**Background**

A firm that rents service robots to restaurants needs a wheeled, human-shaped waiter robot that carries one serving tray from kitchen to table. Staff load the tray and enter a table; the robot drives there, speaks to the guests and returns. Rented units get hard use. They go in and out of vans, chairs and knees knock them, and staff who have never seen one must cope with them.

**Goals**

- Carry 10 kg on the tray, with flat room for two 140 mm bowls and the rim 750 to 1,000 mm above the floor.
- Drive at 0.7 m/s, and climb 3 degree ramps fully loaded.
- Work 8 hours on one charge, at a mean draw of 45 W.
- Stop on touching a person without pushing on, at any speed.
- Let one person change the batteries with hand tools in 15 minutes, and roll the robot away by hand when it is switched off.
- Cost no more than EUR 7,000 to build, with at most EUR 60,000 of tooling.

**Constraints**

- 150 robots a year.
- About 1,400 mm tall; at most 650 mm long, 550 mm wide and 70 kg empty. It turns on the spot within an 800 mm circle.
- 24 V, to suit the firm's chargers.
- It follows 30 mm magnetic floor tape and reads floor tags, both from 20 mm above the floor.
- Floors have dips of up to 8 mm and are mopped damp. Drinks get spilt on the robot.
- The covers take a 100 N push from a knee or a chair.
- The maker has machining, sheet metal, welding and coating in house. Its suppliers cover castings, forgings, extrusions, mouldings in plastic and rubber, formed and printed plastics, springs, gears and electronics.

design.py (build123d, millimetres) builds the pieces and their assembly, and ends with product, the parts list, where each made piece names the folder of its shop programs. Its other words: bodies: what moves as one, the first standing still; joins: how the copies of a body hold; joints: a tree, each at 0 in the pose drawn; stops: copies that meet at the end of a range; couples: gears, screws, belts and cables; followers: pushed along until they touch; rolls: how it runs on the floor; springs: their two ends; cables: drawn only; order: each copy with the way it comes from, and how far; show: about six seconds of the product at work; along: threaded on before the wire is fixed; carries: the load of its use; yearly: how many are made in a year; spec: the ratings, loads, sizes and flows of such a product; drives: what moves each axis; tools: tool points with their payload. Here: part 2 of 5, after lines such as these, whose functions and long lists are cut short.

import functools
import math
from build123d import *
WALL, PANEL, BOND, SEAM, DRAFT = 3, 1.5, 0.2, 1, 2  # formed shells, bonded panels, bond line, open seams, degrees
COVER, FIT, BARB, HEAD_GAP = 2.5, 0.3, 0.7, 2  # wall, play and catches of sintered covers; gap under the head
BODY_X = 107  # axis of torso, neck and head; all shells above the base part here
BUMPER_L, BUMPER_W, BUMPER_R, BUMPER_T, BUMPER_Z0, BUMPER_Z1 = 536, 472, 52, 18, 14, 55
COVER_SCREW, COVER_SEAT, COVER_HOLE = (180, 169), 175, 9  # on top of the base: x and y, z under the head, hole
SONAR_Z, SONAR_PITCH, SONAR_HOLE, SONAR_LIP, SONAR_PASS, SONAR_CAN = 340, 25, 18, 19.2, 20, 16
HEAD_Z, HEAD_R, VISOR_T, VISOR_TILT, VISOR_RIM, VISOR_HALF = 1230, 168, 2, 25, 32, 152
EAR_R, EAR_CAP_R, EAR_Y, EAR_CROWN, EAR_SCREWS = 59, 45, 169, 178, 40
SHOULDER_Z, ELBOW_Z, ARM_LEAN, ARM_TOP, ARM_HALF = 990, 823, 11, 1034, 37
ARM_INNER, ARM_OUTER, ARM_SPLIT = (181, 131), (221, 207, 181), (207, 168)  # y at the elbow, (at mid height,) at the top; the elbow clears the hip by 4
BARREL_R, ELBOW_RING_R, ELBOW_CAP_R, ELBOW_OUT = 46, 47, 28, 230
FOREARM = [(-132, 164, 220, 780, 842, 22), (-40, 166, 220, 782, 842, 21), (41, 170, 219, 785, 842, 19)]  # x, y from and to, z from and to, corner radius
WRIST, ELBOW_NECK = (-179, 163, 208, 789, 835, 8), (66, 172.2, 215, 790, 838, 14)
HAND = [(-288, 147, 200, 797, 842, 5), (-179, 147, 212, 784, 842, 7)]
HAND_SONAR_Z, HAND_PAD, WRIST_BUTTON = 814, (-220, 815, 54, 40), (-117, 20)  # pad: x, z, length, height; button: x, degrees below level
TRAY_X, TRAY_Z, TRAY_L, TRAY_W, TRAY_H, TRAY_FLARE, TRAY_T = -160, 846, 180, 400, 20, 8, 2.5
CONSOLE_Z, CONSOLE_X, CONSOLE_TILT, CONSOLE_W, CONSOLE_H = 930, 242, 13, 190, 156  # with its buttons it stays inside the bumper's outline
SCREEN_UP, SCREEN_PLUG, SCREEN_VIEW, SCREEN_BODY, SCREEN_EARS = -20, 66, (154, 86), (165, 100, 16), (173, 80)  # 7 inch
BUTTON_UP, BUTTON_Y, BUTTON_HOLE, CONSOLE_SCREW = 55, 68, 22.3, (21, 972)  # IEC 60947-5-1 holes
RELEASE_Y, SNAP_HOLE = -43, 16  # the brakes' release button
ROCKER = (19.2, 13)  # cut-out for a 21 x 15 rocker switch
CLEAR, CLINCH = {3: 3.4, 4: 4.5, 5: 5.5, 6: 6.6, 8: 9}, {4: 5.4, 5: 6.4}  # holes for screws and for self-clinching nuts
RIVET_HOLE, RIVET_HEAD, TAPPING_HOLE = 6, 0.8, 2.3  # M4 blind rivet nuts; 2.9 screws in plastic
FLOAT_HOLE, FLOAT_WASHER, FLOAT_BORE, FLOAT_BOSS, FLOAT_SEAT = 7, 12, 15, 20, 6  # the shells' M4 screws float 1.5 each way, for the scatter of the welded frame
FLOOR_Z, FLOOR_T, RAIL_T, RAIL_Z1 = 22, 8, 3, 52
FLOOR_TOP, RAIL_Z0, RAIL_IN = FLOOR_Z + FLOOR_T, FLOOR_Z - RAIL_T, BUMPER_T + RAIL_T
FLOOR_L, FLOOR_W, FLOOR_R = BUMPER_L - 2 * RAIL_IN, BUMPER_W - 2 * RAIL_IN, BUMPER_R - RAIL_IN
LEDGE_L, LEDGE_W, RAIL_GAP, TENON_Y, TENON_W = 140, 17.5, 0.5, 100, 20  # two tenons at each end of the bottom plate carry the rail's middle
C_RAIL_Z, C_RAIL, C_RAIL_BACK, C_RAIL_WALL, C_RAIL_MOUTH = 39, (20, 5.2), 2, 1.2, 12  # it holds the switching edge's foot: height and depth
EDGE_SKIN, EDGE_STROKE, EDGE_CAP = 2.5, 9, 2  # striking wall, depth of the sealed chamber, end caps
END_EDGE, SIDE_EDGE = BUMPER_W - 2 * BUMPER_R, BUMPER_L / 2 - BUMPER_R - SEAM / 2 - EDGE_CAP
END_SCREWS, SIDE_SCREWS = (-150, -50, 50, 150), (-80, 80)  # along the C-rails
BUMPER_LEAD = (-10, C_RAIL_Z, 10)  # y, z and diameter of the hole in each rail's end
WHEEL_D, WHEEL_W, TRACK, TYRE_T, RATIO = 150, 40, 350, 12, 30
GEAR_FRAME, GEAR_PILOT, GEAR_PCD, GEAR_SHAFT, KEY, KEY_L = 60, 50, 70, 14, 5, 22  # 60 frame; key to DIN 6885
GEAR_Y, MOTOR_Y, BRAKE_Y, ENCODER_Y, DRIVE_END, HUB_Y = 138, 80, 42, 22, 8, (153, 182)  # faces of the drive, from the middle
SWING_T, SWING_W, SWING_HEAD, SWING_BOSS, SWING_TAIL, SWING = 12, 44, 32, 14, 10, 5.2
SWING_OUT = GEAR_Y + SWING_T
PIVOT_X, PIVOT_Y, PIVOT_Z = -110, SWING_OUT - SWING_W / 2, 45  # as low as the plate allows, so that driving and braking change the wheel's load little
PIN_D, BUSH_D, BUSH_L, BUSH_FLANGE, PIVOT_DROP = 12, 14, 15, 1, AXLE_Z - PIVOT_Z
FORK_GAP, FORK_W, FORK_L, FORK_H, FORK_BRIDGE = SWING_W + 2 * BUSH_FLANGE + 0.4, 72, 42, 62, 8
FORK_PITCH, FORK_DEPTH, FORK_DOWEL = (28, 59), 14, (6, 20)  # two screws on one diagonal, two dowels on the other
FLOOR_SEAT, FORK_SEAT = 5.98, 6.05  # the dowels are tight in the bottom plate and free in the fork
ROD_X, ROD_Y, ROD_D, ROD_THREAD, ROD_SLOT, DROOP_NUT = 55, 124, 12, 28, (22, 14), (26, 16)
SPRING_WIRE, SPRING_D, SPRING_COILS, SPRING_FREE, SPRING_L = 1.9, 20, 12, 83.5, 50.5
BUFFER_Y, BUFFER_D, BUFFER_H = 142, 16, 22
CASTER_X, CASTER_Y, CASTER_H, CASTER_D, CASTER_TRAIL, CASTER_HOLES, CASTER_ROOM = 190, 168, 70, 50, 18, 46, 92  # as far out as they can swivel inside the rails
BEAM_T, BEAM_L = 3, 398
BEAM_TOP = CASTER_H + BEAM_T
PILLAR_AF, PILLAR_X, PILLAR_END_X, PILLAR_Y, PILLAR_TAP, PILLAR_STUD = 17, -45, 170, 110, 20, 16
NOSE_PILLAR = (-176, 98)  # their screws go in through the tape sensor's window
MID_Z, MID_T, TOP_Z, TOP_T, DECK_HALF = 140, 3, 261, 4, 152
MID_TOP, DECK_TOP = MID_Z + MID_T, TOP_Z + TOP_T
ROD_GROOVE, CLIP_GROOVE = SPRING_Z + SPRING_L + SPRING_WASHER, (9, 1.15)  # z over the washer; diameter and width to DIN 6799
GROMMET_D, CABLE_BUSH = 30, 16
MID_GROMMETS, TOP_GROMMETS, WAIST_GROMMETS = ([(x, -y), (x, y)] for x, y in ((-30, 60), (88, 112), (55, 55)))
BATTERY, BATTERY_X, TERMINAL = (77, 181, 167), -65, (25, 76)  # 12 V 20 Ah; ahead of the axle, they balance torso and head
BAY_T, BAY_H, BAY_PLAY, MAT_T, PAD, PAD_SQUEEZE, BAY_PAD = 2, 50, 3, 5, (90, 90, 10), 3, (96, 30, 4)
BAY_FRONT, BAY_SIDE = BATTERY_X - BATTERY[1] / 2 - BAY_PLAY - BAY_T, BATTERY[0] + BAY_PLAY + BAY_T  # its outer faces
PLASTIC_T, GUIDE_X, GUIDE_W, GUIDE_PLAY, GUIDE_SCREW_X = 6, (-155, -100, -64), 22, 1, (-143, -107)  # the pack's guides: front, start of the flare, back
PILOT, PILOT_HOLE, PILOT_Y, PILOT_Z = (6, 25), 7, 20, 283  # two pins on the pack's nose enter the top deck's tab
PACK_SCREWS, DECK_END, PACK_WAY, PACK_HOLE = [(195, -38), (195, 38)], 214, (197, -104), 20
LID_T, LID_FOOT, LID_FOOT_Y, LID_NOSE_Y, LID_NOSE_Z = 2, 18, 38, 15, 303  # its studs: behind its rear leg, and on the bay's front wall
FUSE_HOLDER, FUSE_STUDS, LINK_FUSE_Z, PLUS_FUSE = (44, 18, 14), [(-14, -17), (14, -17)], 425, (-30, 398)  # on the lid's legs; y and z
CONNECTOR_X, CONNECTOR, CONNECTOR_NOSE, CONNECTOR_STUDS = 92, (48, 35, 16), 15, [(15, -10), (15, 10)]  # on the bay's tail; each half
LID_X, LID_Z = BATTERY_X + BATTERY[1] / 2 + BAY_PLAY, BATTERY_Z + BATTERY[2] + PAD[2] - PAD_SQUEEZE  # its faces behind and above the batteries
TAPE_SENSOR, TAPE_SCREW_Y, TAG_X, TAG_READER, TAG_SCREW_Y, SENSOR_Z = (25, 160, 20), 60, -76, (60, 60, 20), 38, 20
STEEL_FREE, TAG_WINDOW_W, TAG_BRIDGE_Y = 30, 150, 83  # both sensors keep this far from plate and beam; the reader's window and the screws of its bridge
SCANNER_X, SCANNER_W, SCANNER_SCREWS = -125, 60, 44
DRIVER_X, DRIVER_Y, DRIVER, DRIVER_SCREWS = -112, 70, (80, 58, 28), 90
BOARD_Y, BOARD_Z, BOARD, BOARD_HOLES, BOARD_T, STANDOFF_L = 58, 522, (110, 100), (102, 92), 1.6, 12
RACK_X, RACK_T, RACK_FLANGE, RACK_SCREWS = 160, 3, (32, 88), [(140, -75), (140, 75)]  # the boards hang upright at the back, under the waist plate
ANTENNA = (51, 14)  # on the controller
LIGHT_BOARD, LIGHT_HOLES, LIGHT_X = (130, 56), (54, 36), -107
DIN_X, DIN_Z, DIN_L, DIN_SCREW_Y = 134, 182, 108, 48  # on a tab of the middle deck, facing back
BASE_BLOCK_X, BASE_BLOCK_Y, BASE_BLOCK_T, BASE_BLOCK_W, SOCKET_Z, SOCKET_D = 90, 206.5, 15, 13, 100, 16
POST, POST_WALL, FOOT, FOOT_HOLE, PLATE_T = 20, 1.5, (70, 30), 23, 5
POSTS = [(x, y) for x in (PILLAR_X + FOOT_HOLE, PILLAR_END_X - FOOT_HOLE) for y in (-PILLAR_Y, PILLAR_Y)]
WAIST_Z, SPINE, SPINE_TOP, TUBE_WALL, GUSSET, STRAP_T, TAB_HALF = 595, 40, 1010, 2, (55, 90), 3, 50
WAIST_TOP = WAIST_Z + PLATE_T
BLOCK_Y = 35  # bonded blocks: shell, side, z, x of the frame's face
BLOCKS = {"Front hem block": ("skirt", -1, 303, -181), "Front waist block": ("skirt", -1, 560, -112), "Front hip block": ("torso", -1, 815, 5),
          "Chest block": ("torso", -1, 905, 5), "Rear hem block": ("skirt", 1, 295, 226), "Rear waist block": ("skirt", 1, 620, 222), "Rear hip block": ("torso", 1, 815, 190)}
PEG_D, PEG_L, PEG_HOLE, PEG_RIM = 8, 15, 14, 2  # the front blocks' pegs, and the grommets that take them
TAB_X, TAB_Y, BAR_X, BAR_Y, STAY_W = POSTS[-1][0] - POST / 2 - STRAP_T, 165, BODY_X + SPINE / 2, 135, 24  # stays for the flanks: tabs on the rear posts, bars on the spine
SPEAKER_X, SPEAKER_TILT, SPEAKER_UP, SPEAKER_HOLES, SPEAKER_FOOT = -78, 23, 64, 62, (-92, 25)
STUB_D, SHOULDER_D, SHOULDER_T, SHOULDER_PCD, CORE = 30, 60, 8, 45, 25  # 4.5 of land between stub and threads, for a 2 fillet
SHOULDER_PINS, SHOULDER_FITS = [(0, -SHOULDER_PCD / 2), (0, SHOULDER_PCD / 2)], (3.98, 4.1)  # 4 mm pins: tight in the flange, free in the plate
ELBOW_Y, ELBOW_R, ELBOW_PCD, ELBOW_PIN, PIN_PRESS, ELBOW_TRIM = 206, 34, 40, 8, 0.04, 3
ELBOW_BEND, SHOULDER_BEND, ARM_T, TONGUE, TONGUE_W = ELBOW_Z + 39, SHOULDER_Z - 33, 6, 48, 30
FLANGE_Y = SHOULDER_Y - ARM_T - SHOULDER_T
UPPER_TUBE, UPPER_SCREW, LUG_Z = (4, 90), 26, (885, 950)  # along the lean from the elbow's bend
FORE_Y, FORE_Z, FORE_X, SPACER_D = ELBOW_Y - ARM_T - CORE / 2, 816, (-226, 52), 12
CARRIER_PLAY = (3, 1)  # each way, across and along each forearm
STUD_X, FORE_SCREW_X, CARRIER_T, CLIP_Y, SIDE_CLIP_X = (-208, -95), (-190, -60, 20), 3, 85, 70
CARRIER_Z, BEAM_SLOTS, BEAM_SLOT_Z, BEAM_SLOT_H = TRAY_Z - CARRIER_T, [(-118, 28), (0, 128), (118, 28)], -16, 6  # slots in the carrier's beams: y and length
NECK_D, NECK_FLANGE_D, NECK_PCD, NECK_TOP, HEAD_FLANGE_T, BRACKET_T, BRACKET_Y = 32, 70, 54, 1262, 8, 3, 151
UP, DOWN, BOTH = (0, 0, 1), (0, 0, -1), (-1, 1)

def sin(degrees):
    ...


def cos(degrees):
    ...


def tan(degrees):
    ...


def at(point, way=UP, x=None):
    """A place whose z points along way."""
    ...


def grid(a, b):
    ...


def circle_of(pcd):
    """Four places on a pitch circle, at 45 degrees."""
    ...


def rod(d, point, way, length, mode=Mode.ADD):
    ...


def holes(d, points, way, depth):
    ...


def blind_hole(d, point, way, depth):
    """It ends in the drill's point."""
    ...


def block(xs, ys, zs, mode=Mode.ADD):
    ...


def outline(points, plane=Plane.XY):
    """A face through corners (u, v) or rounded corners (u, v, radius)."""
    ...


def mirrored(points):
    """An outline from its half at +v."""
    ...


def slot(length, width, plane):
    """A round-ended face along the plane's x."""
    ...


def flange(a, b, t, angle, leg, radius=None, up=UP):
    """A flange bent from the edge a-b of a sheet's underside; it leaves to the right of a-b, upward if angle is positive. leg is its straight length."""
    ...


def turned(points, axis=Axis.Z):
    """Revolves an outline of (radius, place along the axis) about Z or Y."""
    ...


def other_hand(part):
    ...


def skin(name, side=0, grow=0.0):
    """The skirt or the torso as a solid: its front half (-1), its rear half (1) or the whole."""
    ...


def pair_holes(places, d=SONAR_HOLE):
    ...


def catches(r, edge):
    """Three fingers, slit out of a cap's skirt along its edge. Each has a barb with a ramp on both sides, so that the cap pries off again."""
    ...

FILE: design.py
def make_elbow_ring():
    """z = 0 lies on the barrel's face; its spigot centres it."""
    r, h = ELBOW_CAP_R, ELBOW_OUT - ARM_OUTER[0]
    with BuildPart() as p:
        turned([(r + 1, -2), (r + 3 - FIT, -2), (r + 3 - FIT, 0), (ELBOW_RING_R, 0), (ELBOW_RING_R, h - 2, 5), (r + 5, h, 3), (r + 2, h - 2), (r, h - 2), (r, 1.5), (r + 1, 1.5)])
    return p.part


def make_elbow_cap():
    """Its rim seats on the ring, and its barbs snap behind it; it hides the clamp screws."""
    r, h, edge = ELBOW_CAP_R - FIT, ELBOW_OUT - ARM_OUTER[0], -0.9
    with BuildPart() as p:
        turned([(0, h - 2.5), (r - 2, h - 2.5), (r - 2, edge), (r, edge), (r, h - 2), (r + 1.5, h - 2), (r + 1.5, h - 0.5, 1), (0, h - 0.5)])
        catches(r, edge)
    return p.part


def limb_section(row, inset=0.0, shift=0.0):
    x, y0, y1, z0, z1, r = row
    return outline([(y, z, max(r - inset, 1)) for y, z in ((y0 + inset, z0 + inset), (y1 - inset, z0 + inset), (y1 - inset, z1 - inset), (y0 + inset, z1 - inset))], Plane.YZ.offset(x + shift))


def wrist_button_place():
    x, down = WRIST_BUTTON
    _, _, y1, z0, _, r = FOREARM[0]
    out = Vector(0, cos(down), -sin(down))
    return Plane(origin=Vector(x, y1 - r, z0 + r) + out * r, z_dir=out, x_dir=(1, 0, 0))


def core_fixings(screws, stud, low):
    """Bosses for screws into the rivet nuts under the forearm's tube, and the ways for a carrier stud and its nut."""
    under = FORE_Z - CORE / 2
    for x in screws:
        rod(13, (x, FORE_Y, low(x)), UP, under - RIVET_HEAD - low(x))
    holes(CLEAR[4], [(x, FORE_Y, under) for x in screws], DOWN, 40)
    holes(9, [(x, FORE_Y, under - 5) for x in screws], DOWN, 40)
    for z, way in ((FORE_Z + CORE / 2, UP), (under, DOWN)):
        holes(SPACER_D + 2 * CARRIER_PLAY[0] + 1, [(stud, FORE_Y, z)], way, 40)


def tube_window(xs, under):
    """Opens a rib so that it bears on the forearm's tube, with a notch for the hand's and the wrist button's wires."""
    half = CORE / 2 + FIT
    block(xs, (FORE_Y - half, FORE_Y + half), (FORE_Z - half - under, FORE_Z + half), Mode.SUBTRACT)
    block(xs, (FORE_Y + 7, FORE_Y + 15), (FORE_Z - 22, FORE_Z - 10), Mode.SUBTRACT)


@functools.cache
def make_right_forearm_cover():
    """Wrist, forearm and the neck at the elbow in one sleeve, which slides over the tube from the front."""
    front, neck, button = FOREARM[0][0], ELBOW_NECK[0] - FOREARM[-1][0], wrist_button_place()
    hollow = front - WRIST[0] - COVER
    throat = limb_section(WRIST, COVER, hollow) & limb_section(FOREARM[0], COVER, -COVER)  # keeps a full wall at the step from wrist to forearm
    with BuildPart() as p:
        loft([limb_section(row) for row in FOREARM])
        fillet(p.edges().group_by(Axis.X)[0], 2)
        extrude(limb_section(WRIST), front - WRIST[0] + 2, dir=(1, 0, 0))
        extrude(limb_section(HAND[1], COVER + FIT, -2), 2, dir=(1, 0, 0))  # shuts the hand
        extrude(limb_section(ELBOW_NECK), neck + 1, dir=(-1, 0, 0))
        loft([limb_section(row, COVER, shift) for row, shift in zip(FOREARM, (COVER, 0, -COVER))], mode=Mode.SUBTRACT)
        extrude(limb_section(ELBOW_NECK, COVER), neck + COVER + 1, dir=(-1, 0, 0), mode=Mode.SUBTRACT)
        extrude(limb_section(WRIST, COVER, 1), hollow - 1, dir=(1, 0, 0), mode=Mode.SUBTRACT)
        extrude(throat, 2 * COVER, dir=(1, 0, 0), mode=Mode.SUBTRACT)
        tube_window((WRIST[0] - 3, WRIST[0] + 2), RIVET_HEAD)
        holes(2 * BARREL_R + 3, [(BODY_X, 150, ELBOW_Z)], (0, 1, 0), 100)
        core_fixings(FORE_SCREW_X[1:], STUD_X[1], lambda x: 783.5 + (x + 60) / 30)
        holes(SNAP_HOLE, [button.offset(3).origin], -button.z_dir, 9)
    return p.part


def hand_pad_place():
    (x0, _, y0, *_), (x1, _, y1, *_) = HAND
    x, z = HAND_PAD[:2]
    return Plane(origin=(x, y0 + (y1 - y0) * (x - x0) / (x1 - x0), z), z_dir=(y0 - y1, x1 - x0, 0), x_dir=(x1 - x0, y1 - y0, 0))


def hand_sonar_place(side=1):
    return Plane(origin=(HAND[0][0], side * (HAND[0][1] + HAND[0][2]) / 2, HAND_SONAR_Z), z_dir=(-1, 0, 0), x_dir=(0, -1, 0))


@functools.cache
def make_right_hand():
    rib = (FORE_X[0] + 2, FORE_X[0] + 5)  # on the tube's end
    with BuildPart() as room:
        loft([limb_section(row, COVER, shift) for row, shift in zip(HAND, (WALL, 0))])
        block(rib, (100, 250), (750, 900), Mode.SUBTRACT)
    with BuildPart() as p:
        loft([limb_section(row) for row in HAND])
        fillet(p.edges().group_by(Axis.X)[0], 2)
        add(room.part, mode=Mode.SUBTRACT)
        tube_window(rib, 0)
        block(rib, (hand_sonar_place().origin.Y - 23, FORE_Y), (HAND_SONAR_Z - 10.5, HAND_SONAR_Z + 10.5), Mode.SUBTRACT)  # the sensor's way in
        core_fixings(FORE_SCREW_X[:1], STUD_X[0], lambda x: 787)
        holes(SONAR_HOLE, [point for _, point, _ in pair_holes([hand_sonar_place()])], (1, 0, 0), WALL + 1)
        with BuildSketch(hand_pad_place().offset(-0.8)):
            RectangleRounded(HAND_PAD[2] + 2 * FIT, HAND_PAD[3] + 2 * FIT, 6)
        extrude(amount=2, mode=Mode.SUBTRACT)
    return p.part


def make_left_forearm_cover():
    return other_hand(make_right_forearm_cover())


def make_left_hand():
    return other_hand(make_right_hand())


def make_hand_pad():
    with BuildPart() as p:
        with BuildSketch():
            RectangleRounded(*HAND_PAD[2:], 6)
        extrude(amount=2.5)
        fillet(p.edges().group_by(Axis.Z)[-1], 1.2)
    return p.part


def console_face():
    return Plane(origin=(CONSOLE_X, 0, CONSOLE_Z), z_dir=(cos(CONSOLE_TILT), 0, sin(CONSOLE_TILT)), x_dir=(0, 1, 0))


def make_console():
    """A hood on the back that carries the screen and the buttons, and draws the rear torso to the frame."""
    face, back = console_face(), BLOCKS["Rear hip block"][3]
    section = lambda inset: outline([(y, z + CONSOLE_Z, 14 - inset) for y, z in mirrored([(s * (CONSOLE_W / 2 - inset), CONSOLE_H / 2 - inset) for s in BOTH])], Plane.YZ.offset(BODY_X + 20))
    screws = [(back, s * CONSOLE_SCREW[0], CONSOLE_SCREW[1]) for s in BOTH]
    ears = [face.from_local_coords((u, v + SCREEN_UP, -1)) for u, v in grid(*SCREEN_EARS)]
    with BuildPart() as room:
        extrude(section(WALL), 200, dir=(1, 0, 0))
        split(bisect_by=face.offset(-WALL), keep=Keep.BOTTOM)
    with BuildPart() as p:
        extrude(section(0), 200, dir=(1, 0, 0))
        split(bisect_by=face, keep=Keep.BOTTOM)
        add(room.part, mode=Mode.SUBTRACT)
        add(skin("torso", 1, BOND), mode=Mode.SUBTRACT)
        for point in screws:
            rod(FLOAT_BOSS, point, (1, 0, 0), 90)
        split(bisect_by=face, keep=Keep.BOTTOM)
        for point in ears:
            rod(7, point, -face.z_dir, 10)
        holes(TAPPING_HOLE, [point - face.z_dir for point in ears], -face.z_dir, 10)
        holes(FLOAT_HOLE, screws, (1, 0, 0), 90)
        holes(FLOAT_BORE, [(x + FLOAT_SEAT, y, z) for x, y, z in screws], (1, 0, 0), 90)
        with BuildSketch(face):
            with Locations((0, SCREEN_UP)):
                RectangleRounded(*SCREEN_VIEW, 2)
            with Locations(*[(s * BUTTON_Y, BUTTON_UP) for s in BOTH]):
                Circle(BUTTON_HOLE / 2)
            with Locations((RELEASE_Y, BUTTON_UP)):
                Circle(SNAP_HOLE / 2)
            with Locations((0, BUTTON_UP)):
                Rectangle(*ROCKER)
        extrude(amount=-WALL, mode=Mode.SUBTRACT)
    return p.part


# ================================================================ chassis
def level(points, z):
    return [(x, y, z) for x, y in points]


def window(xs, ys, radius):
    return outline([(x, y, radius) for x, y in ((xs[0], ys[0]), (xs[1], ys[0]), (xs[1], ys[1]), (xs[0], ys[1]))])


def windows(faces, depth):
    for face in faces:
        extrude(face, depth, dir=UP, mode=Mode.SUBTRACT)


CASTERS = grid(2 * CASTER_X, 2 * CASTER_Y)
MID_PILLARS = [(PILLAR_X, s * PILLAR_Y) for s in BOTH]
END_PILLARS = [(x, s * y) for x, y in (NOSE_PILLAR, (PILLAR_END_X, PILLAR_Y)) for s in BOTH]
TOP_PILLARS = MID_PILLARS + END_PILLARS[2:]
RODS = [(ROD_X, s * ROD_Y) for s in BOTH]
FORK_TAPS, FORK_SEATS = ([(k * FORK_PITCH[0] / 2, k * lean * FORK_PITCH[1] / 2) for k in BOTH] for lean in BOTH)
FORK_HOLES, FORK_DOWELS = ([(PIVOT_X + x, s * PIVOT_Y + y) for s in (1, -1) for x, y in points] for points in (FORK_TAPS, FORK_SEATS))
BASE_BLOCKS, COVER_SCREWS = grid(2 * BASE_BLOCK_X, 2 * BASE_BLOCK_Y), grid(2 * COVER_SCREW[0], 2 * COVER_SCREW[1])
TAG_SCREWS, BRIDGE_SCREWS = ([(TAG_X, s * y) for s in BOTH] for y in (TAG_SCREW_Y, TAG_BRIDGE_Y))
TAPE_SCREWS = [(-CASTER_X, s * TAPE_SCREW_Y) for s in BOTH]
BUFFERS = [(0, s * BUFFER_Y) for s in BOTH]
DRIVER_HOLES = [(DRIVER_X + k * DRIVER_SCREWS / 2, s * DRIVER_Y) for s in BOTH for k in BOTH]
SCANNER_HOLES = [(SCANNER_X + x, y) for x, y in grid(SCANNER_SCREWS, SCANNER_SCREWS)]
STANDOFFS = [(s * BOARD_Y + u, v) for s in BOTH for u, v in grid(*BOARD_HOLES)]
DIN_SCREWS = [(0, s * DIN_SCREW_Y) for s in BOTH]
RACK = Plane(origin=(RACK_X, 0, BOARD_Z), z_dir=(1, 0, 0), x_dir=(0, 1, 0))
DIN = Plane(origin=(DIN_X, 0, DIN_Z), z_dir=(1, 0, 0), x_dir=DOWN)
FOOT_HOLES = [(x + k * FOOT_HOLE, y) for x, y in POSTS for k in BOTH]
SPEAKER_FEET = [(SPEAKER_FOOT[0], s * SPEAKER_FOOT[1]) for s in BOTH]
END_SEAT = Pos(BUMPER_L / 2 - BUMPER_T, 0, 0)  # the edge's straight lengths on the rear rail, x outward
SIDE_SEATS = [Pos((SEAM + SIDE_EDGE) / 2 + EDGE_CAP, s * (BUMPER_W / 2 - BUMPER_T), 0) * Rot(0, 0, 90 * s) for s in (1, -1)]
EDGE_SCREWS = [seat * at((C_RAIL_BACK, y, C_RAIL_Z), (1, 0, 0)) for seat, ys in zip((END_SEAT, *SIDE_SEATS), (END_SCREWS, SIDE_SCREWS, SIDE_SCREWS)) for y in ys]


def make_bottom_plate():
    """8 mm steel, the datum of the robot: stiff round the sensors' windows, and its weight lies low. Its underside is z = 0."""
    end, tip = FLOOR_L / 2 - RAIL_GAP, FLOOR_L / 2 + RAIL_T - RAIL_GAP
    with BuildPart() as p:
        with BuildSketch():
            RectangleRounded(2 * end, FLOOR_W - 2 * RAIL_GAP, FLOOR_R - RAIL_GAP)
            with Locations(*grid(2 * tip - TENON_W, 2 * TENON_Y)):
                RectangleRounded(TENON_W, TENON_W, 1.5)
            with Locations(*grid(2 * CASTER_X, 2 * CASTER_Y + CASTER_ROOM)):
                SlotCenterToCenter(CASTER_ROOM, CASTER_ROOM, 90, mode=Mode.SUBTRACT)
            fillet([v for v in vertices() if abs(v.Y) > BEAM_L / 2], 2)
            with Locations(*END_PILLARS[2:]):
                Circle(8, mode=Mode.SUBTRACT)  # for the driver
            with Locations(*[(0, s * (TRACK + WHEEL_W) / 2) for s in BOTH]):
                RectangleRounded(WHEEL_D - 8, 2 * WHEEL_W + 8, 4, mode=Mode.SUBTRACT)  # open, so that wheel or whole drive slides out sideways
            with Locations(*[(-4, s * (GEAR_Y + 12)) for s in BOTH]):
                RectangleRounded(96, 28, 4, mode=Mode.SUBTRACT)  # for the swing arm at full droop
            with Locations((-CASTER_X, 0)):
                RectangleRounded(TAPE_SENSOR[0] + 2 * STEEL_FREE, TAPE_SENSOR[1] + 2 * STEEL_FREE, 20, mode=Mode.SUBTRACT)
            with Locations((TAG_X, 0)):
                RectangleRounded(TAG_READER[0] + 2 * STEEL_FREE, TAG_WINDOW_W, 20, mode=Mode.SUBTRACT)
        extrude(amount=FLOOR_T)
        for d, points in ((CLEAR[8], MID_PILLARS), (CLEAR[6], RODS + FORK_HOLES), (FLOOR_SEAT, FORK_DOWELS), (CLEAR[5], BASE_BLOCKS), (4, BRIDGE_SCREWS)):
            holes(d, level(points, 0), UP, FLOOR_T)
    return p.part


def make_tag_bridge():
    """Plastic, so that no metal rings the tag reader's antenna; it spans the bottom plate's window."""
    a, b, end = TAG_READER[0] / 2 + 1, TAG_READER[1] / 2 + 1, TAG_BRIDGE_Y + 8
    with BuildPart() as p:
        extrude(outline(mirrored([(-a - 10, b + 10, 10), (-10, end, 5), (10, end, 5), (a + 10, b + 10, 10)])), PLASTIC_T)
        windows([window((-a, a), (-b, b), 4)], PLASTIC_T)
        for d, y in ((TAPPING_HOLE, TAG_SCREW_Y), (CLEAR[4], TAG_BRIDGE_Y)):
            holes(d, [(0, s * y, 0) for s in BOTH], UP, PLASTIC_T)
    return p.part


def make_bumper_rail():
    """Half of the removable strip round the bottom plate; it lies about the plate's rear half, z = 0 at its lower edge."""
    x, y = FLOOR_L / 2, FLOOR_W / 2
    with BuildPart() as p:
        extrude(window((-100, x + RAIL_T), (-y - RAIL_T, y + RAIL_T), FLOOR_R + RAIL_T), RAIL_Z1 - RAIL_Z0)
        windows([window((-100, x), (-y, y), FLOOR_R)], RAIL_Z1)
        block((-200, SEAM / 2), (-300, 300), (0, 100), Mode.SUBTRACT)
        holes(BUMPER_LEAD[2], [(x, BUMPER_LEAD[0], BUMPER_LEAD[1] - RAIL_Z0)], (1, 0, 0), RAIL_T)
        for s in BOTH:
            block((x, x + RAIL_T), (s * TENON_Y - TENON_W / 2 - 2, s * TENON_Y + TENON_W / 2 + 2), (RAIL_T - RAIL_GAP, RAIL_T + FLOOR_T + RAIL_GAP), Mode.SUBTRACT)
        for screw in EDGE_SCREWS:
            holes(4, [screw.position - Vector(0, 0, RAIL_Z0)], -screw.z_axis.direction, C_RAIL_BACK + RAIL_T)
    return p.part


def make_bumper_ledge():
    """Welded inside a rail, it slides under the bottom plate and shares the base cover's screw; y = 0 at the screw."""
    edge = FLOOR_W / 2 - BASE_BLOCK_Y
    with BuildPart() as p:
        block((SEAM / 2, LEDGE_L), (edge - LEDGE_W, edge), (0, RAIL_T))
        holes(CLEAR[6], [(BASE_BLOCK_X, 0, 0)], UP, RAIL_T)
    return p.part


def caster_beam(extra):
    """A channel on its legs across the chassis; z = 0 is the underside of its web."""
    half, end = CASTER_ROOM / 2 - BEAM_T, BEAM_L / 2
    with BuildPart() as p:
        block((-half, half), (-end, end), (0, BEAM_T))
        for s in BOTH:
            flange((s * half, -s * end, 0), (s * half, s * end, 0), BEAM_T, -90, CASTER_H - FLOOR_TOP - BEAM_T)
        holes(CLEAR[6], [(x, y + s * CASTER_Y, 0) for s in BOTH for x, y in grid(CASTER_HOLES, CASTER_HOLES)], UP, BEAM_T)
        for d, points in extra:
            holes(d, level(points, 0), UP, BEAM_T)
    return p.part


def make_front_beam():
    return caster_beam([(CLEAR[8], [(x + CASTER_X, y) for x, y in END_PILLARS[:2]]), (CLEAR[4], [(0, y) for _, y in TAPE_SCREWS]), (CABLE_BUSH, [(0, 0)])])


def make_rear_beam():
    return caster_beam([(CLEAR[8], [(x - CASTER_X, y) for x, y in END_PILLARS[2:]])])


def swing_outline():
    """The swing arm from the side, about the axle."""
    head, tail, nose = SWING_HEAD, SWING_TAIL / 2, PIVOT_X - SWING_BOSS
    half = [(-head - 4, head, 20), (head + 2, head, 8), (ROD_X + 3, tail, 10), (ROD_X + 18, tail, 2)]
    return outline([(nose, 9 - PIVOT_DROP, SWING_BOSS - 1), *mirrored(half), (nose, -16.5 - PIVOT_DROP, SWING_BOSS - 1)], Plane.XZ)


def swing_islands():
    """What stands the full width: the pivot's boss, and the tail that the spring bears on."""
    boss = Plane.XZ * Face(Wire.make_circle(SWING_BOSS - 1)).moved(Location((PIVOT_X, -PIVOT_DROP)))
    return [boss, outline(mirrored([(ROD_X - 16, SWING_TAIL / 2, 2), (ROD_X + 17, SWING_TAIL / 2, 2)]), Plane.XZ)]


def rod_slot(side=1):
    """On top of the tail, which moves along the robot as it swings."""
    return slot(*ROD_SLOT, Plane((ROD_X, side * (ROD_Y - SWING_OUT), SWING_TAIL / 2)))


@functools.cache
def make_right_swing_arm():
    """About the axle, y = 0 on its outer face."""
    bolts = [(x, 0, z) for x, z in circle_of(GEAR_PCD)]
    with BuildPart() as p:
        extrude(swing_outline(), SWING_T, dir=(0, -1, 0))
        for island in swing_islands():
            extrude(island, SWING_W, dir=(0, -1, 0))
        holes(GEAR_PILOT, [(0, 0, 0)], (0, -1, 0), SWING_T)
        holes(BUSH_D, [(PIVOT_X, 0, -PIVOT_DROP)], (0, -1, 0), SWING_W)
        holes(CLEAR[5], bolts, (0, -1, 0), SWING_T)
        holes(10, bolts, (0, -1, 0), 5)
        extrude(rod_slot(), SWING_TAIL, dir=DOWN, mode=Mode.SUBTRACT)
        chamfer([e for e in p.edges().filter_by(GeomType.CIRCLE) if e.is_closed and (e.radius == BUSH_D / 2 or e.radius == GEAR_PILOT / 2 and e.arc_center.Y < -1)], 0.4)
    return p.part


def make_left_swing_arm():
    return other_hand(make_right_swing_arm())


def fork_outline():
    """Two cheeks that stand on the bottom plate, bridged over the arm."""
    foot, gap = FLOOR_TOP - PIVOT_Z, FORK_GAP / 2
    half = [(gap, foot + FORK_H - FORK_BRIDGE, 7), (gap, foot), (FORK_W / 2, foot), (FORK_W / 2, foot + FORK_H, 4)]
    return outline(half + [(-p[0], *p[1:]) for p in half[::-1]], Plane.YZ)


def make_pivot_fork():
    """About the middle of the pivot pin; it fits either way round."""
    foot = FLOOR_TOP - PIVOT_Z
    with BuildPart() as p:
        extrude(fork_outline(), FORK_L / 2, both=True)
        holes(PIN_D, [(0, -FORK_W / 2, 0)], (0, 1, 0), FORK_W)
        chamfer([e for e in p.edges().filter_by(GeomType.CIRCLE) if e.is_closed and abs(e.arc_center.Y) > FORK_W / 2 - 1], 0.5)
        holes(6, level(FORK_TAPS, foot), UP, FORK_DEPTH)
        for tap, seat in zip(level(FORK_TAPS, foot), level(FORK_SEATS, foot)):
            blind_hole(5, tap, UP, FORK_DEPTH + 3)
            blind_hole(FORK_SEAT, seat, UP, FORK_DEPTH)
    return p.part


PIN_R, PIN_GROOVE = PIN_D / 2 - 0.02, FORK_W + 0.2
PIN_PROFILE = [(PIN_R - 0.8, PIN_GROOVE + 4), (PIN_R, PIN_GROOVE + 3.2), (PIN_R, 0), (8.5, 0), (9, -0.5), (9, -3)]


def clip_groove(z):
    d, width = CLIP_GROOVE
    rod(20, (0, 0, z), UP, width, Mode.SUBTRACT)
    rod(d, (0, 0, z), UP, width)


def make_pivot_pin():
    """z = 0 under its head."""
    with BuildPart() as p:
        turned([(0, PIN_PROFILE[0][1]), *PIN_PROFILE, (0, PIN_PROFILE[-1][1])])
        clip_groove(PIN_GROOVE)
    return p.part


def tapped_end(d, z, way, depth):
    """A blind tapped hole, drilled three pitches deeper to the drill's point."""
    pitch = {6: 1, 8: 1.25}[d]
    rod(d, (0, 0, z), way, depth, Mode.SUBTRACT)
    blind_hole(d - pitch, (0, 0, z), way, depth + 3 * pitch)


ROD_L, ROD_TAP = MID_Z - FLOOR_TOP, 15
SHORT_PILLAR, LONG_PILLAR, UPPER_PILLAR = MID_Z - BEAM_TOP, MID_Z - FLOOR_TOP, TOP_Z - MID_TOP


def make_spring_rod():
    """Guides the spring and keeps it captive under a washer and an E-clip. Its lower end is threaded M12 for the droop stop."""
    with BuildPart() as p:
        rod(ROD_D, (0, 0, 0), UP, ROD_L)
        chamfer(p.edges().filter_by(GeomType.CIRCLE), 1)
        clip_groove(ROD_GROOVE - FLOOR_TOP)
        tapped_end(6, 0, UP, ROD_TAP)
        tapped_end(6, ROD_L, DOWN, ROD_TAP)
    return p.part


def pillar(length, stud=False):
    with BuildPart() as p:
        with BuildSketch():
            RegularPolygon(PILLAR_AF / 2, 6, major_radius=False)
        extrude(amount=length)
        tapped_end(8, length, DOWN, PILLAR_TAP)
        if stud:
            turned([(0, 0), (3, 0), (3, -2.5), (4, -2.5), (4, 1 - PILLAR_STUD), (3, -PILLAR_STUD), (0, -PILLAR_STUD)])
        else:
            tapped_end(8, 0, UP, PILLAR_TAP)
    return p.part


def make_short_pillar():
    return pillar(SHORT_PILLAR)


def make_long_pillar():
    return pillar(LONG_PILLAR)


def make_upper_pillar():
    return pillar(UPPER_PILLAR, stud=True)


def make_spring():
    with BuildPart() as p:
        rod(SPRING_D, (0, 0, 0), UP, SPRING_L)
        holes(SPRING_D - 2 * SPRING_WIRE, [(0, 0, 0)], UP, SPRING_L)
    return p.part


BAY_HALF = (BATTERY[1] / 2 + BAY_PLAY - BAY_T, BATTERY[0] + BAY_PLAY - BAY_T)  # of its flat floor
GUIDE_SCREWS = [(x, s * (BAY_SIDE + GUIDE_PLAY + GUIDE_W / 2)) for s in (1, -1) for x in GUIDE_SCREW_X]
LID_FEET, LID_NOSE, PILOTS = ([(u, s * v) for s in BOTH] for u, v in ((LID_X + LID_FOOT, LID_FOOT_Y), (LID_NOSE_Z, LID_NOSE_Y), (PILOT_Z, PILOT_Y)))
BAY_NOSE = Plane(origin=(BAY_FRONT, 0, 0), z_dir=(-1, 0, 0), x_dir=UP)
FUSES = [Plane(origin=(BAY_FRONT - LID_T, 0, LINK_FUSE_Z), z_dir=(-1, 0, 0), x_dir=(0, -1, 0)), Plane(origin=(LID_X + LID_T, *PLUS_FUSE), z_dir=(1, 0, 0), x_dir=UP)]
PACK_JOINT = Plane((CONNECTOR_X, 0, DECK_TOP + BAY_T))


def make_middle_deck():
    """Carries drivers, scanner, spring rods and bump stops, and on four ears the base covers; a tab between its two arms holds the DIN rail."""
    (end, wide), inner, root, half = (v + 14 for v in COVER_SCREW), PILLAR_Y - 15, DIN_X - 2 * MID_T - 1, DIN_L / 2 + 6
    ear = [(end - 64, DECK_HALF, 20), (end - 32, wide, 12), (end, wide, 12)]
    with BuildPart() as p:
        extrude(outline(mirrored([*((-x, y, r) for x, y, r in ear[::-1]), *ear, (end, inner, 4), (root - 8, inner, 6), (root - 8, half, 4), (root, half)])), MID_T)
        flange((root, -half, 0), (root, half, 0), MID_T, 90, DIN_Z - MID_Z + 12, MID_T + 1)
        holes(CLINCH[4], [(DIN_X, y, DIN_Z - MID_Z) for _, y in DIN_SCREWS], (-1, 0, 0), MID_T)
        for d, points in ((CLEAR[8], MID_PILLARS + END_PILLARS), (CLEAR[6], RODS + BUFFERS), (CLINCH[4], DRIVER_HOLES + COVER_SCREWS), (CLEAR[3], SCANNER_HOLES), (GROMMET_D, MID_GROMMETS)):
            holes(d, level(points, 0), UP, MID_T)
    return p.part


def tab(name, z, t, up, radius, d=PEG_HOLE, half=TAB_HALF):
    """Bends the end of a level sheet up or down into the face that takes a bonded block."""
    _, side, height, face = BLOCKS[name]
    x = face - side * (t + radius)
    flange((x, -side * half, 0), (x, side * half, 0), t, 90 if up else -90, abs(height - z) + 15 - radius - t * up, radius)
    holes(d, [(face, s * BLOCK_Y, height - z) for s in BOTH], (-side, 0, 0), t)


def make_top_deck():
    """Carries the posts and the battery pack, which slides out over it to the back and uncovers a window over the DIN units' upper terminals."""
    front = BLOCKS["Front hem block"][3] + TOP_T + 5
    with BuildPart() as p:
        extrude(outline(mirrored([(front, TAB_HALF), (front + 6, TAB_HALF, 3), (front + 6, 105, 12), (PIVOT_X, DECK_HALF, 20), (PILLAR_END_X, DECK_HALF, 20), (DECK_END, PILLAR_Y + 16, 10)])), TOP_T)
        tab("Front hem block", TOP_Z, TOP_T, True, 5)
        holes(PILOT_HOLE, [(BLOCKS["Front hem block"][3], y, z - TOP_Z) for z, y in PILOTS], (1, 0, 0), TOP_T)
        windows([window((DIN_X - 6, DIN_X + 42), (-DIN_SCREW_Y, DIN_SCREW_Y), 10)], TOP_T)
        for d, points in ((CLEAR[8], FOOT_HOLES), (CLINCH[5], PACK_SCREWS + GUIDE_SCREWS), (GROMMET_D, TOP_GROMMETS), (PACK_HOLE, [PACK_WAY]), (13, RODS)):
            holes(d, level(points, 0), UP, TOP_T)
    return p.part


def make_pack_guide():
    """Its flare steers the pack's pins to their holes; turned over, it serves the other side."""
    (x0, x1, x2), y = GUIDE_X, BAY_SIDE + GUIDE_PLAY
    with BuildPart() as p:
        extrude(outline([(x0, y, 3), (x1, y, 30), (x2, PILLAR_Y - FOOT[1] / 2 + 2, 2), (x2, y + GUIDE_W, 3), (x0, y + GUIDE_W, 3)]), PLASTIC_T / 2, both=True)
        holes(CLEAR[5], level(GUIDE_SCREWS[:2], -PLASTIC_T / 2), UP, PLASTIC_T)
    return p.part


def stud_holes(d, plane, points, t):
    """Through the sheet behind a face of the pack."""
    holes(d, [plane.from_local_coords(point) for point in points], -plane.z_dir, t)

def make_battery_bay():
    """The pack's drawer, in its place. Its tail carries the socket, and ends in a tab that serves as a pull and takes the rear skirt's lowest screws."""
    (a, b), leg, (_, _, hem_z, hem_x) = BAY_HALF, BAY_H - 2 * BAY_T, BLOCKS["Rear hem block"]
    front, rear, tail = BATTERY_X - a, BATTERY_X + a - 3, hem_x - 2 * BAY_T
    with BuildPart() as p:
        extrude(outline(mirrored([(front, b), (rear, b), (rear, TAB_HALF, 10), (tail, TAB_HALF)]), Plane.XY.offset(DECK_TOP)), BAY_T)
        flange((front, b - 3, DECK_TOP), (front, 3 - b, DECK_TOP), BAY_T, 90, leg)
        for s in BOTH:
            flange((BATTERY_X + s * (a - 3), s * b, DECK_TOP), (BATTERY_X - s * (a - 3), s * b, DECK_TOP), BAY_T, 90, leg)
        flange((tail, -TAB_HALF, DECK_TOP), (tail, TAB_HALF, DECK_TOP), BAY_T, 90, leg)
        holes(CLINCH[4], [(hem_x, s * BLOCK_Y, hem_z) for s in BOTH], (-1, 0, 0), BAY_T)
        holes(CLEAR[6], level(PACK_SCREWS, DECK_TOP), UP, BAY_T)
        holes(5, level(LID_FEET, DECK_TOP), UP, BAY_T)
        for d, plane, points in ((5, BAY_NOSE, LID_NOSE), (PILOT[0], BAY_NOSE, PILOTS), (4, PACK_JOINT, CONNECTOR_STUDS)):
            stud_holes(d, plane, points, BAY_T)
    return p.part


def make_battery_mat():
    with BuildPart() as p:
        with BuildSketch():
            RectangleRounded(BATTERY[1] - 2 * BAY_T, 2 * BATTERY[0] - 2 * BAY_T, 4)
        extrude(amount=MAT_T)
    return p.part


def make_battery_lid():
    """A hoop over both batteries, in its place. It holds them down through its pad, shuts the bay's back and carries a fuse on each leg; the front leg's slots drop over the bay's studs."""
    t, half, foot, nose, low = LID_T, TAB_HALF, DECK_TOP + BAY_T, BAY_FRONT + LID_T, LID_NOSE_Z - 11
    with BuildPart() as p:
        block((LID_X + 2 * t, LID_X + LID_FOOT + 12), (-half, half), (foot, foot + t))
        flange((LID_X + 2 * t, half, foot), (LID_X + 2 * t, -half, foot), t, 90, LID_Z - foot - 3 * t)
        flange((LID_X, half, LID_Z - t), (LID_X, -half, LID_Z - t), t, -90, LID_X - t - nose, up=(1, 0, 0))
        flange((nose, half, LID_Z), (nose, -half, LID_Z), t, -90, LID_Z - t - low)
        holes(CLEAR[6], level(LID_FEET, foot), UP, t)
        for z, y in LID_NOSE:
            extrude(slot(2 * (z - low + 5), CLEAR[6], Plane((BAY_FRONT, y, low), UP, (-1, 0, 0))), t, mode=Mode.SUBTRACT)
        for plane in FUSES:
            stud_holes(4, plane, FUSE_STUDS, t)
    return p.part


def foam_pad(size):
    """Drawn at its free thickness; the batteries squeeze it by a good quarter."""
    with BuildPart() as p:
        with BuildSketch():
            RectangleRounded(*size[:2], 8)
        extrude(amount=size[2])
    return p.part


def make_battery_pad():
    return foam_pad(PAD)


def make_bay_pad():
    return foam_pad(BAY_PAD)


# ================================================================ upper frame
POST_L = WAIST_Z - DECK_TOP - 2 * PLATE_T
STUB_L = FLANGE_Y - SPINE / 2
NECK_L = NECK_TOP - SPINE_TOP - 2 * PLATE_T - HEAD_FLANGE_T


def square_tube(size, wall, length):
    with BuildPart() as p:
        with BuildSketch():
            RectangleRounded(size, size, 2 * wall)
            RectangleRounded(size - 2 * wall, size - 2 * wall, wall, mode=Mode.SUBTRACT)
        extrude(amount=length)
    return p.part


def round_tube(d, length):
    with BuildPart() as p:
        with BuildSketch():
            Circle(d / 2)
            Circle(d / 2 - TUBE_WALL, mode=Mode.SUBTRACT)
        extrude(amount=length)
    return p.part


def disc(d, t, bore, hole, pcd):
    with BuildPart() as p:
        with BuildSketch():
            Circle(d / 2)
            Circle(bore / 2, mode=Mode.SUBTRACT)
            with PolarLocations(pcd / 2, 4, 45):
                Circle(hole / 2, mode=Mode.SUBTRACT)
        extrude(amount=t)
    return p.part


def make_post():
    return square_tube(POST, POST_WALL, POST_L)


def make_post_foot():
    with BuildPart() as p:
        with BuildSketch():
            RectangleRounded(*FOOT, 5)
        extrude(amount=PLATE_T)
        holes(CLEAR[8], [(k * FOOT_HOLE, 0, 0) for k in (-1, 0, 1)], UP, PLATE_T)  # the middle one vents the tube
    return p.part


def stay(ends, screws):
    with BuildPart() as p:
        extrude(window(ends, (-STAY_W / 2, STAY_W / 2), 4), STRAP_T)
        holes(FLOAT_HOLE, [(x, 0, 0) for x in screws], UP, STRAP_T)
    return p.part


def make_post_tab():
    """Lap-welded on a rear post, it stays the skirt's flank; x runs outward from the robot's middle."""
    return stay((PILLAR_Y - 5, TAB_Y + STAY_W / 2), [TAB_Y])


def make_flank_bar():
    """Welded across the spine, it stays both flanks."""
    return stay((-BAR_Y - STAY_W / 2, BAR_Y + STAY_W / 2), [-BAR_Y, BAR_Y])


def make_board_rack():
    """Hangs under the waist plate and carries both boards, with a notch behind the antenna; z = 0 is the underside of its flange."""
    (reach, half), t, r = RACK_FLANGE, RACK_T, RACK_T + 1
    face = Plane(origin=(RACK_X, 0, BOARD_Z - WAIST_Z + t), z_dir=RACK.z_dir, x_dir=RACK.x_dir)
    a, b = BOARD_Y + BOARD[0] / 2 + 4, BOARD[1] / 2 + 4
    with BuildPart() as p:
        block((RACK_X - reach, RACK_X - r), (-half, half), (0, t))
        flange((RACK_X - r, -half, 0), (RACK_X - r, half, 0), t, -90, 30, r)
        extrude(face * window((-a, a), (-b, b), 5), t)
        extrude(face * window((a - 25, a + 10), (ANTENNA[1] - 20, ANTENNA[1] + 20), 5), t, mode=Mode.SUBTRACT)
        holes(4.2, [face.from_local_coords(point) for point in STANDOFFS], face.z_dir, t)
        holes(CLINCH[5], level(RACK_SCREWS, 0), UP, t)
    return p.part


def make_waist_plate():
    front, rear = (BLOCKS[n][3] - BLOCKS[n][1] * 2 * PLATE_T for n in ("Front waist block", "Rear waist block"))
    x0, x1, y = PILLAR_X - 14, PILLAR_END_X + 14, PILLAR_Y + FOOT[1] / 2
    with BuildPart() as p:
        extrude(outline(mirrored([(front, TAB_HALF), (x0, TAB_HALF, 10), (x0, y, 10), (x1, y, 10), (x1, TAB_HALF, 10), (rear, TAB_HALF)])), PLATE_T)
        tab("Front waist block", WAIST_Z, PLATE_T, False, PLATE_T)
        tab("Rear waist block", WAIST_Z, PLATE_T, True, PLATE_T, 4)
        for d, points in ((CLEAR[8], FOOT_HOLES), (CLEAR[5], RACK_SCREWS), (4, SPEAKER_FEET), (GROMMET_D, WAIST_GROMMETS), (28, [(BODY_X, 0)])):
            holes(d, level(points, 0), UP, PLATE_T)
    return p.part


def make_spine():
    with BuildPart() as p:
        add(square_tube(SPINE, TUBE_WALL, SPINE_TOP - WAIST_TOP))
        holes(20, [(0, -SPINE, SHOULDER_Z - WAIST_TOP)], (0, 1, 0), 2 * SPINE)  # for the hands' cables
    return p.part


def make_gusset():
    w, h = GUSSET
    with BuildPart() as p:
        extrude(outline([(6, 0), (w, 0), (w, 8), (8, h), (0, h), (0, 6)]), PLATE_T)
    return p.part


def strap(side, z0, z1, face, screws, d):
    """A bracket on the spine: z = 0 is the inside of its face, x runs up it from z0, and the legs stand on -z."""
    depth = abs(face - BODY_X) - SPINE / 2
    a, b = 2 * STRAP_T, z1 - z0 - 2 * STRAP_T
    with BuildPart() as p:
        block((a, b), (-TAB_HALF, TAB_HALF), (0, STRAP_T))
        flange((b, -TAB_HALF, 0), (b, TAB_HALF, 0), STRAP_T, -90, depth - 2 * STRAP_T)
        flange((a, TAB_HALF, 0), (a, -TAB_HALF, 0), STRAP_T, -90, depth - 2 * STRAP_T)
        holes(d, [(z - z0, s * y, 0) for y, z in screws for s in BOTH], UP, STRAP_T)
    return p.part


STRAP_Z, STRAP_EDGE = BLOCKS["Front hip block"][2] - 22, 22


def make_chest_strap():
    _, _, z, face = BLOCKS["Chest block"]
    return strap(-1, STRAP_Z, z + STRAP_EDGE, face, [(BLOCK_Y, STRAP_Z + STRAP_EDGE), (BLOCK_Y, z)], PEG_HOLE)


def make_back_strap():
    with BuildPart() as p:
        add(strap(1, STRAP_Z, CONSOLE_SCREW[1] + STRAP_EDGE, BLOCKS["Rear hip block"][3], [(BLOCK_Y, STRAP_Z + STRAP_EDGE), CONSOLE_SCREW], CLINCH[4]))
        windows([window((2 * STRAP_EDGE, CONSOLE_SCREW[1] - STRAP_Z - STRAP_EDGE), (-BLOCK_Y, BLOCK_Y), 10)], STRAP_T)
    return p.part


def make_shoulder_stub():
    return round_tube(STUB_D, STUB_L)


def make_shoulder_flange():
    """Tapped and reamed after it is welded to its stub."""
    with BuildPart() as p:
        add(disc(SHOULDER_D, SHOULDER_T, CABLE_BUSH, 6, SHOULDER_PCD))
        holes(SHOULDER_FITS[0], level(SHOULDER_PINS, 0), UP, SHOULDER_T)
    return p.part


def make_neck_seat():
    return disc(NECK_FLANGE_D, PLATE_T, 20, 5, NECK_PCD + 2)


def make_neck_tube():
    return round_tube(NECK_D, NECK_L)


def make_neck_flange():
    return disc(NECK_FLANGE_D, PLATE_T, 20, CLEAR[5], NECK_PCD + 2)


def make_head_flange():
    """Tapped for the head bracket; four notches let a driver through to the screws at the neck's foot."""
    with BuildPart() as p:
        add(disc(NECK_FLANGE_D, HEAD_FLANGE_T, 20, 5, NECK_PCD + 2))
        with BuildSketch():
            with PolarLocations(NECK_FLANGE_D / 2, 4):
                SlotOverall(24, 11)
        extrude(amount=HEAD_FLANGE_T, mode=Mode.SUBTRACT)
    return p.part


def make_head_bracket():
    """About the head's axis, z = 0 on the neck's flange. Two ears carry the shells, the tongue the light board."""
    r, t, drop = 4, BRACKET_T, NECK_TOP - HEAD_Z
    y, x = BRACKET_Y - t - r, LIGHT_X + t + r
    with BuildPart() as p:
        extrude(outline(mirrored([(x, 35), (-36, 35, 10), (-36, y - 20, 20), (-30, y - 6), (-30, y), (30, y), (30, y - 6), (36, y - 20, 20)])), t)
        for s in BOTH:
            flange((s * 30, s * y, 0), (-s * 30, s * y, 0), t, -90, drop + 30 - r, r)
            holes(CLINCH[4], [(u, s * BRACKET_Y, v - drop) for u, v in grid(EAR_SCREWS, EAR_SCREWS)], (0, -s, 0), t)
        flange((x, 35, 0), (x, -35, 0), t, -90, drop + 28 - r, r)
        holes(4.2, [(LIGHT_X, u, v - drop) for u, v in grid(*LIGHT_HOLES)], (1, 0, 0), t)
        holes(CLEAR[5], level(circle_of(NECK_PCD + 2), 0), UP, t)
        holes(20, [(0, 0, 0)], UP, t)
    return p.part


def speaker_place():
    """The front of the bracket's leg, at the loudspeaker's centre; z looks at the grille."""
    up, out = Vector(sin(SPEAKER_TILT), 0, cos(SPEAKER_TILT)), Vector(-cos(SPEAKER_TILT), 0, sin(SPEAKER_TILT))
    return Plane(origin=Vector(SPEAKER_X, 0, WAIST_TOP + 4) - out * 2 + up * SPEAKER_UP, z_dir=out, x_dir=(0, 1, 0))


def make_speaker_bracket():
    place = speaker_place()
    with BuildPart() as p:
        block((SPEAKER_FOOT[0] - 9, SPEAKER_X), (-42, 42), (WAIST_TOP, WAIST_TOP + 2))
        flange((SPEAKER_X, -42, WAIST_TOP), (SPEAKER_X, 42, WAIST_TOP), 2, 90 - SPEAKER_TILT, SPEAKER_UP + 42)
        holes(CLEAR[4], level(SPEAKER_FEET, WAIST_TOP), UP, 2)
        holes(60, [place.origin], -place.z_dir, 2)
        holes(CLINCH[4], [place.from_local_coords(point) for point in level(grid(SPEAKER_HOLES, SPEAKER_HOLES), 0)], -place.z_dir, 2)
    return p.part


# ================================================================ arm cores and tray carrier but for the clips
def keyhole(radius, reach):
    """A disc whose tongue leans down at ARM_LEAN from a corner of its underside at x = reach."""
    start = reach - ARM_T * tan(ARM_LEAN / 2)
    with BuildPart() as p:
        with BuildSketch():
            Circle(radius)
            Rectangle(start, TONGUE_W, align=(Align.MIN, Align.CENTER))
        extrude(amount=ARM_T)
        flange((start, -TONGUE_W / 2, 0), (start, TONGUE_W / 2, 0), ARM_T, -ARM_LEAN, TONGUE)
    return p.part


def make_shoulder_plate():
    """x runs down the arm, z toward the body; the tube lies under the tongue."""
    with BuildPart() as p:
        add(keyhole(SHOULDER_D / 2, SHOULDER_Z - SHOULDER_BEND))
        holes(CLEAR[6], level(circle_of(SHOULDER_PCD), 0), UP, ARM_T)
        holes(SHOULDER_FITS[1], level(SHOULDER_PINS, 0), UP, ARM_T)
        holes(CABLE_BUSH, [(0, 0, 0)], UP, ARM_T)
    return p.part


def make_elbow_plate():
    """x runs up the arm, z outward. The slots let the tray be levelled."""
    sweep = ELBOW_TRIM - math.degrees((CLEAR[6] - 6) / ELBOW_PCD)
    with BuildPart() as p:
        add(keyhole(ELBOW_R, ELBOW_BEND - ELBOW_Z))
        with BuildSketch():
            for angle in range(45, 360, 90):
                SlotArc(Edge.make_circle(ELBOW_PCD / 2, start_angle=angle - sweep, end_angle=angle + sweep), CLEAR[6])
            Circle(ELBOW_PIN / 2 + 0.05)
        extrude(amount=ARM_T, mode=Mode.SUBTRACT)
    return p.part


def make_upper_arm_tube():
    with BuildPart() as p:
        add(square_tube(CORE, TUBE_WALL, UPPER_TUBE[1] - UPPER_TUBE[0]))
        holes(RIVET_HOLE, [(0, -CORE, UPPER_SCREW - UPPER_TUBE[0])], (0, 1, 0), CORE)
    return p.part


def make_forearm_plate():
    """About the elbow, x backward and y up. Its tongue is at full width as far as the tube, and tapers along the welds."""
    drop, root = FORE_Z - ELBOW_Z, FORE_X[1] - BODY_X
    with BuildPart() as p:
        with BuildSketch():
            Circle(ELBOW_R)
            add(outline(mirrored([(0, TONGUE_W / 2), (root, TONGUE_W / 2), (-100, CORE / 2 - 4)])).moved(Location((0, drop))))
            fillet([v for v in vertices() if -ELBOW_R - 1 < v.X < -20 and abs(abs(v.Y - drop) - TONGUE_W / 2) < 0.01], 5)
        extrude(amount=ARM_T)
        holes(6, level(circle_of(ELBOW_PCD), 0), UP, ARM_T)
        holes(ELBOW_PIN - PIN_PRESS, [(0, 0, 0)], UP, ARM_T)
    return p.part


def carrier_slots(side):
    """On the forearm tube's top (1), for the spacers, or on its underside (-1), for the studs. They take up the scatter of the welded arms."""
    d = SPACER_D if side > 0 else 5
    return [slot(*(d + 2 * play for play in CARRIER_PLAY), Plane((0, side * CORE / 2, x - FORE_X[0]), (1, 0, 0), (0, side, 0))) for x in STUD_X]


def make_forearm_tube():
    """z runs back from the hand, y up."""
    with BuildPart() as p:
        add(square_tube(CORE, TUBE_WALL, FORE_X[1] - FORE_X[0]))
        holes(RIVET_HOLE, [(0, 0, x - FORE_X[0]) for x in FORE_SCREW_X], (0, -1, 0), CORE)
        for face in carrier_slots(1) + carrier_slots(-1):
            extrude(face, -2 * TUBE_WALL, mode=Mode.SUBTRACT)
    return p.part


CARRIER_R, CARRIER_FACE, CLIP_SCREW_Z, CLIP_HOLES = 4, TRAY_L / 2 - 1, -15, [(-8, 0), (8, 0)]


def make_tray_carrier():
    """About the tray's centre, z = 0 underneath. Two beams are folded down, and four clips up."""
    t, r = CARRIER_T, CARRIER_R
    x, y, beam = CARRIER_FACE - t - r, TRAY_W / 2 + 1.5 - r, HAND[0][1] - 6
    with BuildPart() as p:
        extrude(outline(mirrored([(-x, beam), (-x + 2, beam + 3), (-x + 2, y), (x - 2, y), (x - 2, beam + 3), (x, beam)])), t)
        windows([window((-x + 24, x - 24), ys, 12) for ys in ((-140, -14), (14, 140))], t)
        for s in BOTH:
            flange((s * x, -s * beam, 0), (s * x, s * beam, 0), t, -90, 20, r)
            holes(CLINCH[4], [(s * CARRIER_FACE, k * CLIP_Y + d, CLIP_SCREW_Z) for k in BOTH for d, _ in CLIP_HOLES], (-s, 0, 0), t)
            for middle, length in BEAM_SLOTS:
                extrude(slot(length, BEAM_SLOT_H, Plane((s * CARRIER_FACE, middle, BEAM_SLOT_Z), (0, 1, 0), (s, 0, 0))), -t, mode=Mode.SUBTRACT)
            for k in BOTH:
                flange((k * SIDE_CLIP_X + s * 9, s * y, 0), (k * SIDE_CLIP_X - s * 9, s * y, 0), t, 90, 15, r)
        holes(5, [(stud - TRAY_X, s * FORE_Y, 0) for stud in STUD_X for s in BOTH], UP, t)
    return p.part


def make_tray_clip():
    """y = 0 at its screws."""
    with BuildPart() as p:
        extrude(window((-15, 15), (-8, 33), 4), 4)
        holes(CLEAR[4], level(CLIP_HOLES, 0), UP, 4)
    return p.part


SPACER_L = CARRIER_Z - FORE_Z + CORE / 2 - TUBE_WALL


def make_carrier_spacer():
    """It stands on the lower wall inside the forearm's tube, so that the stud clamps solid metal."""
    with BuildPart() as p:
        rod(SPACER_D, (0, 0, 0), UP, SPACER_L)
        chamfer(p.edges().filter_by(GeomType.CIRCLE), 0.5)
        holes(CLEAR[5], [(0, 0, 0)], UP, SPACER_L)
    return p.part
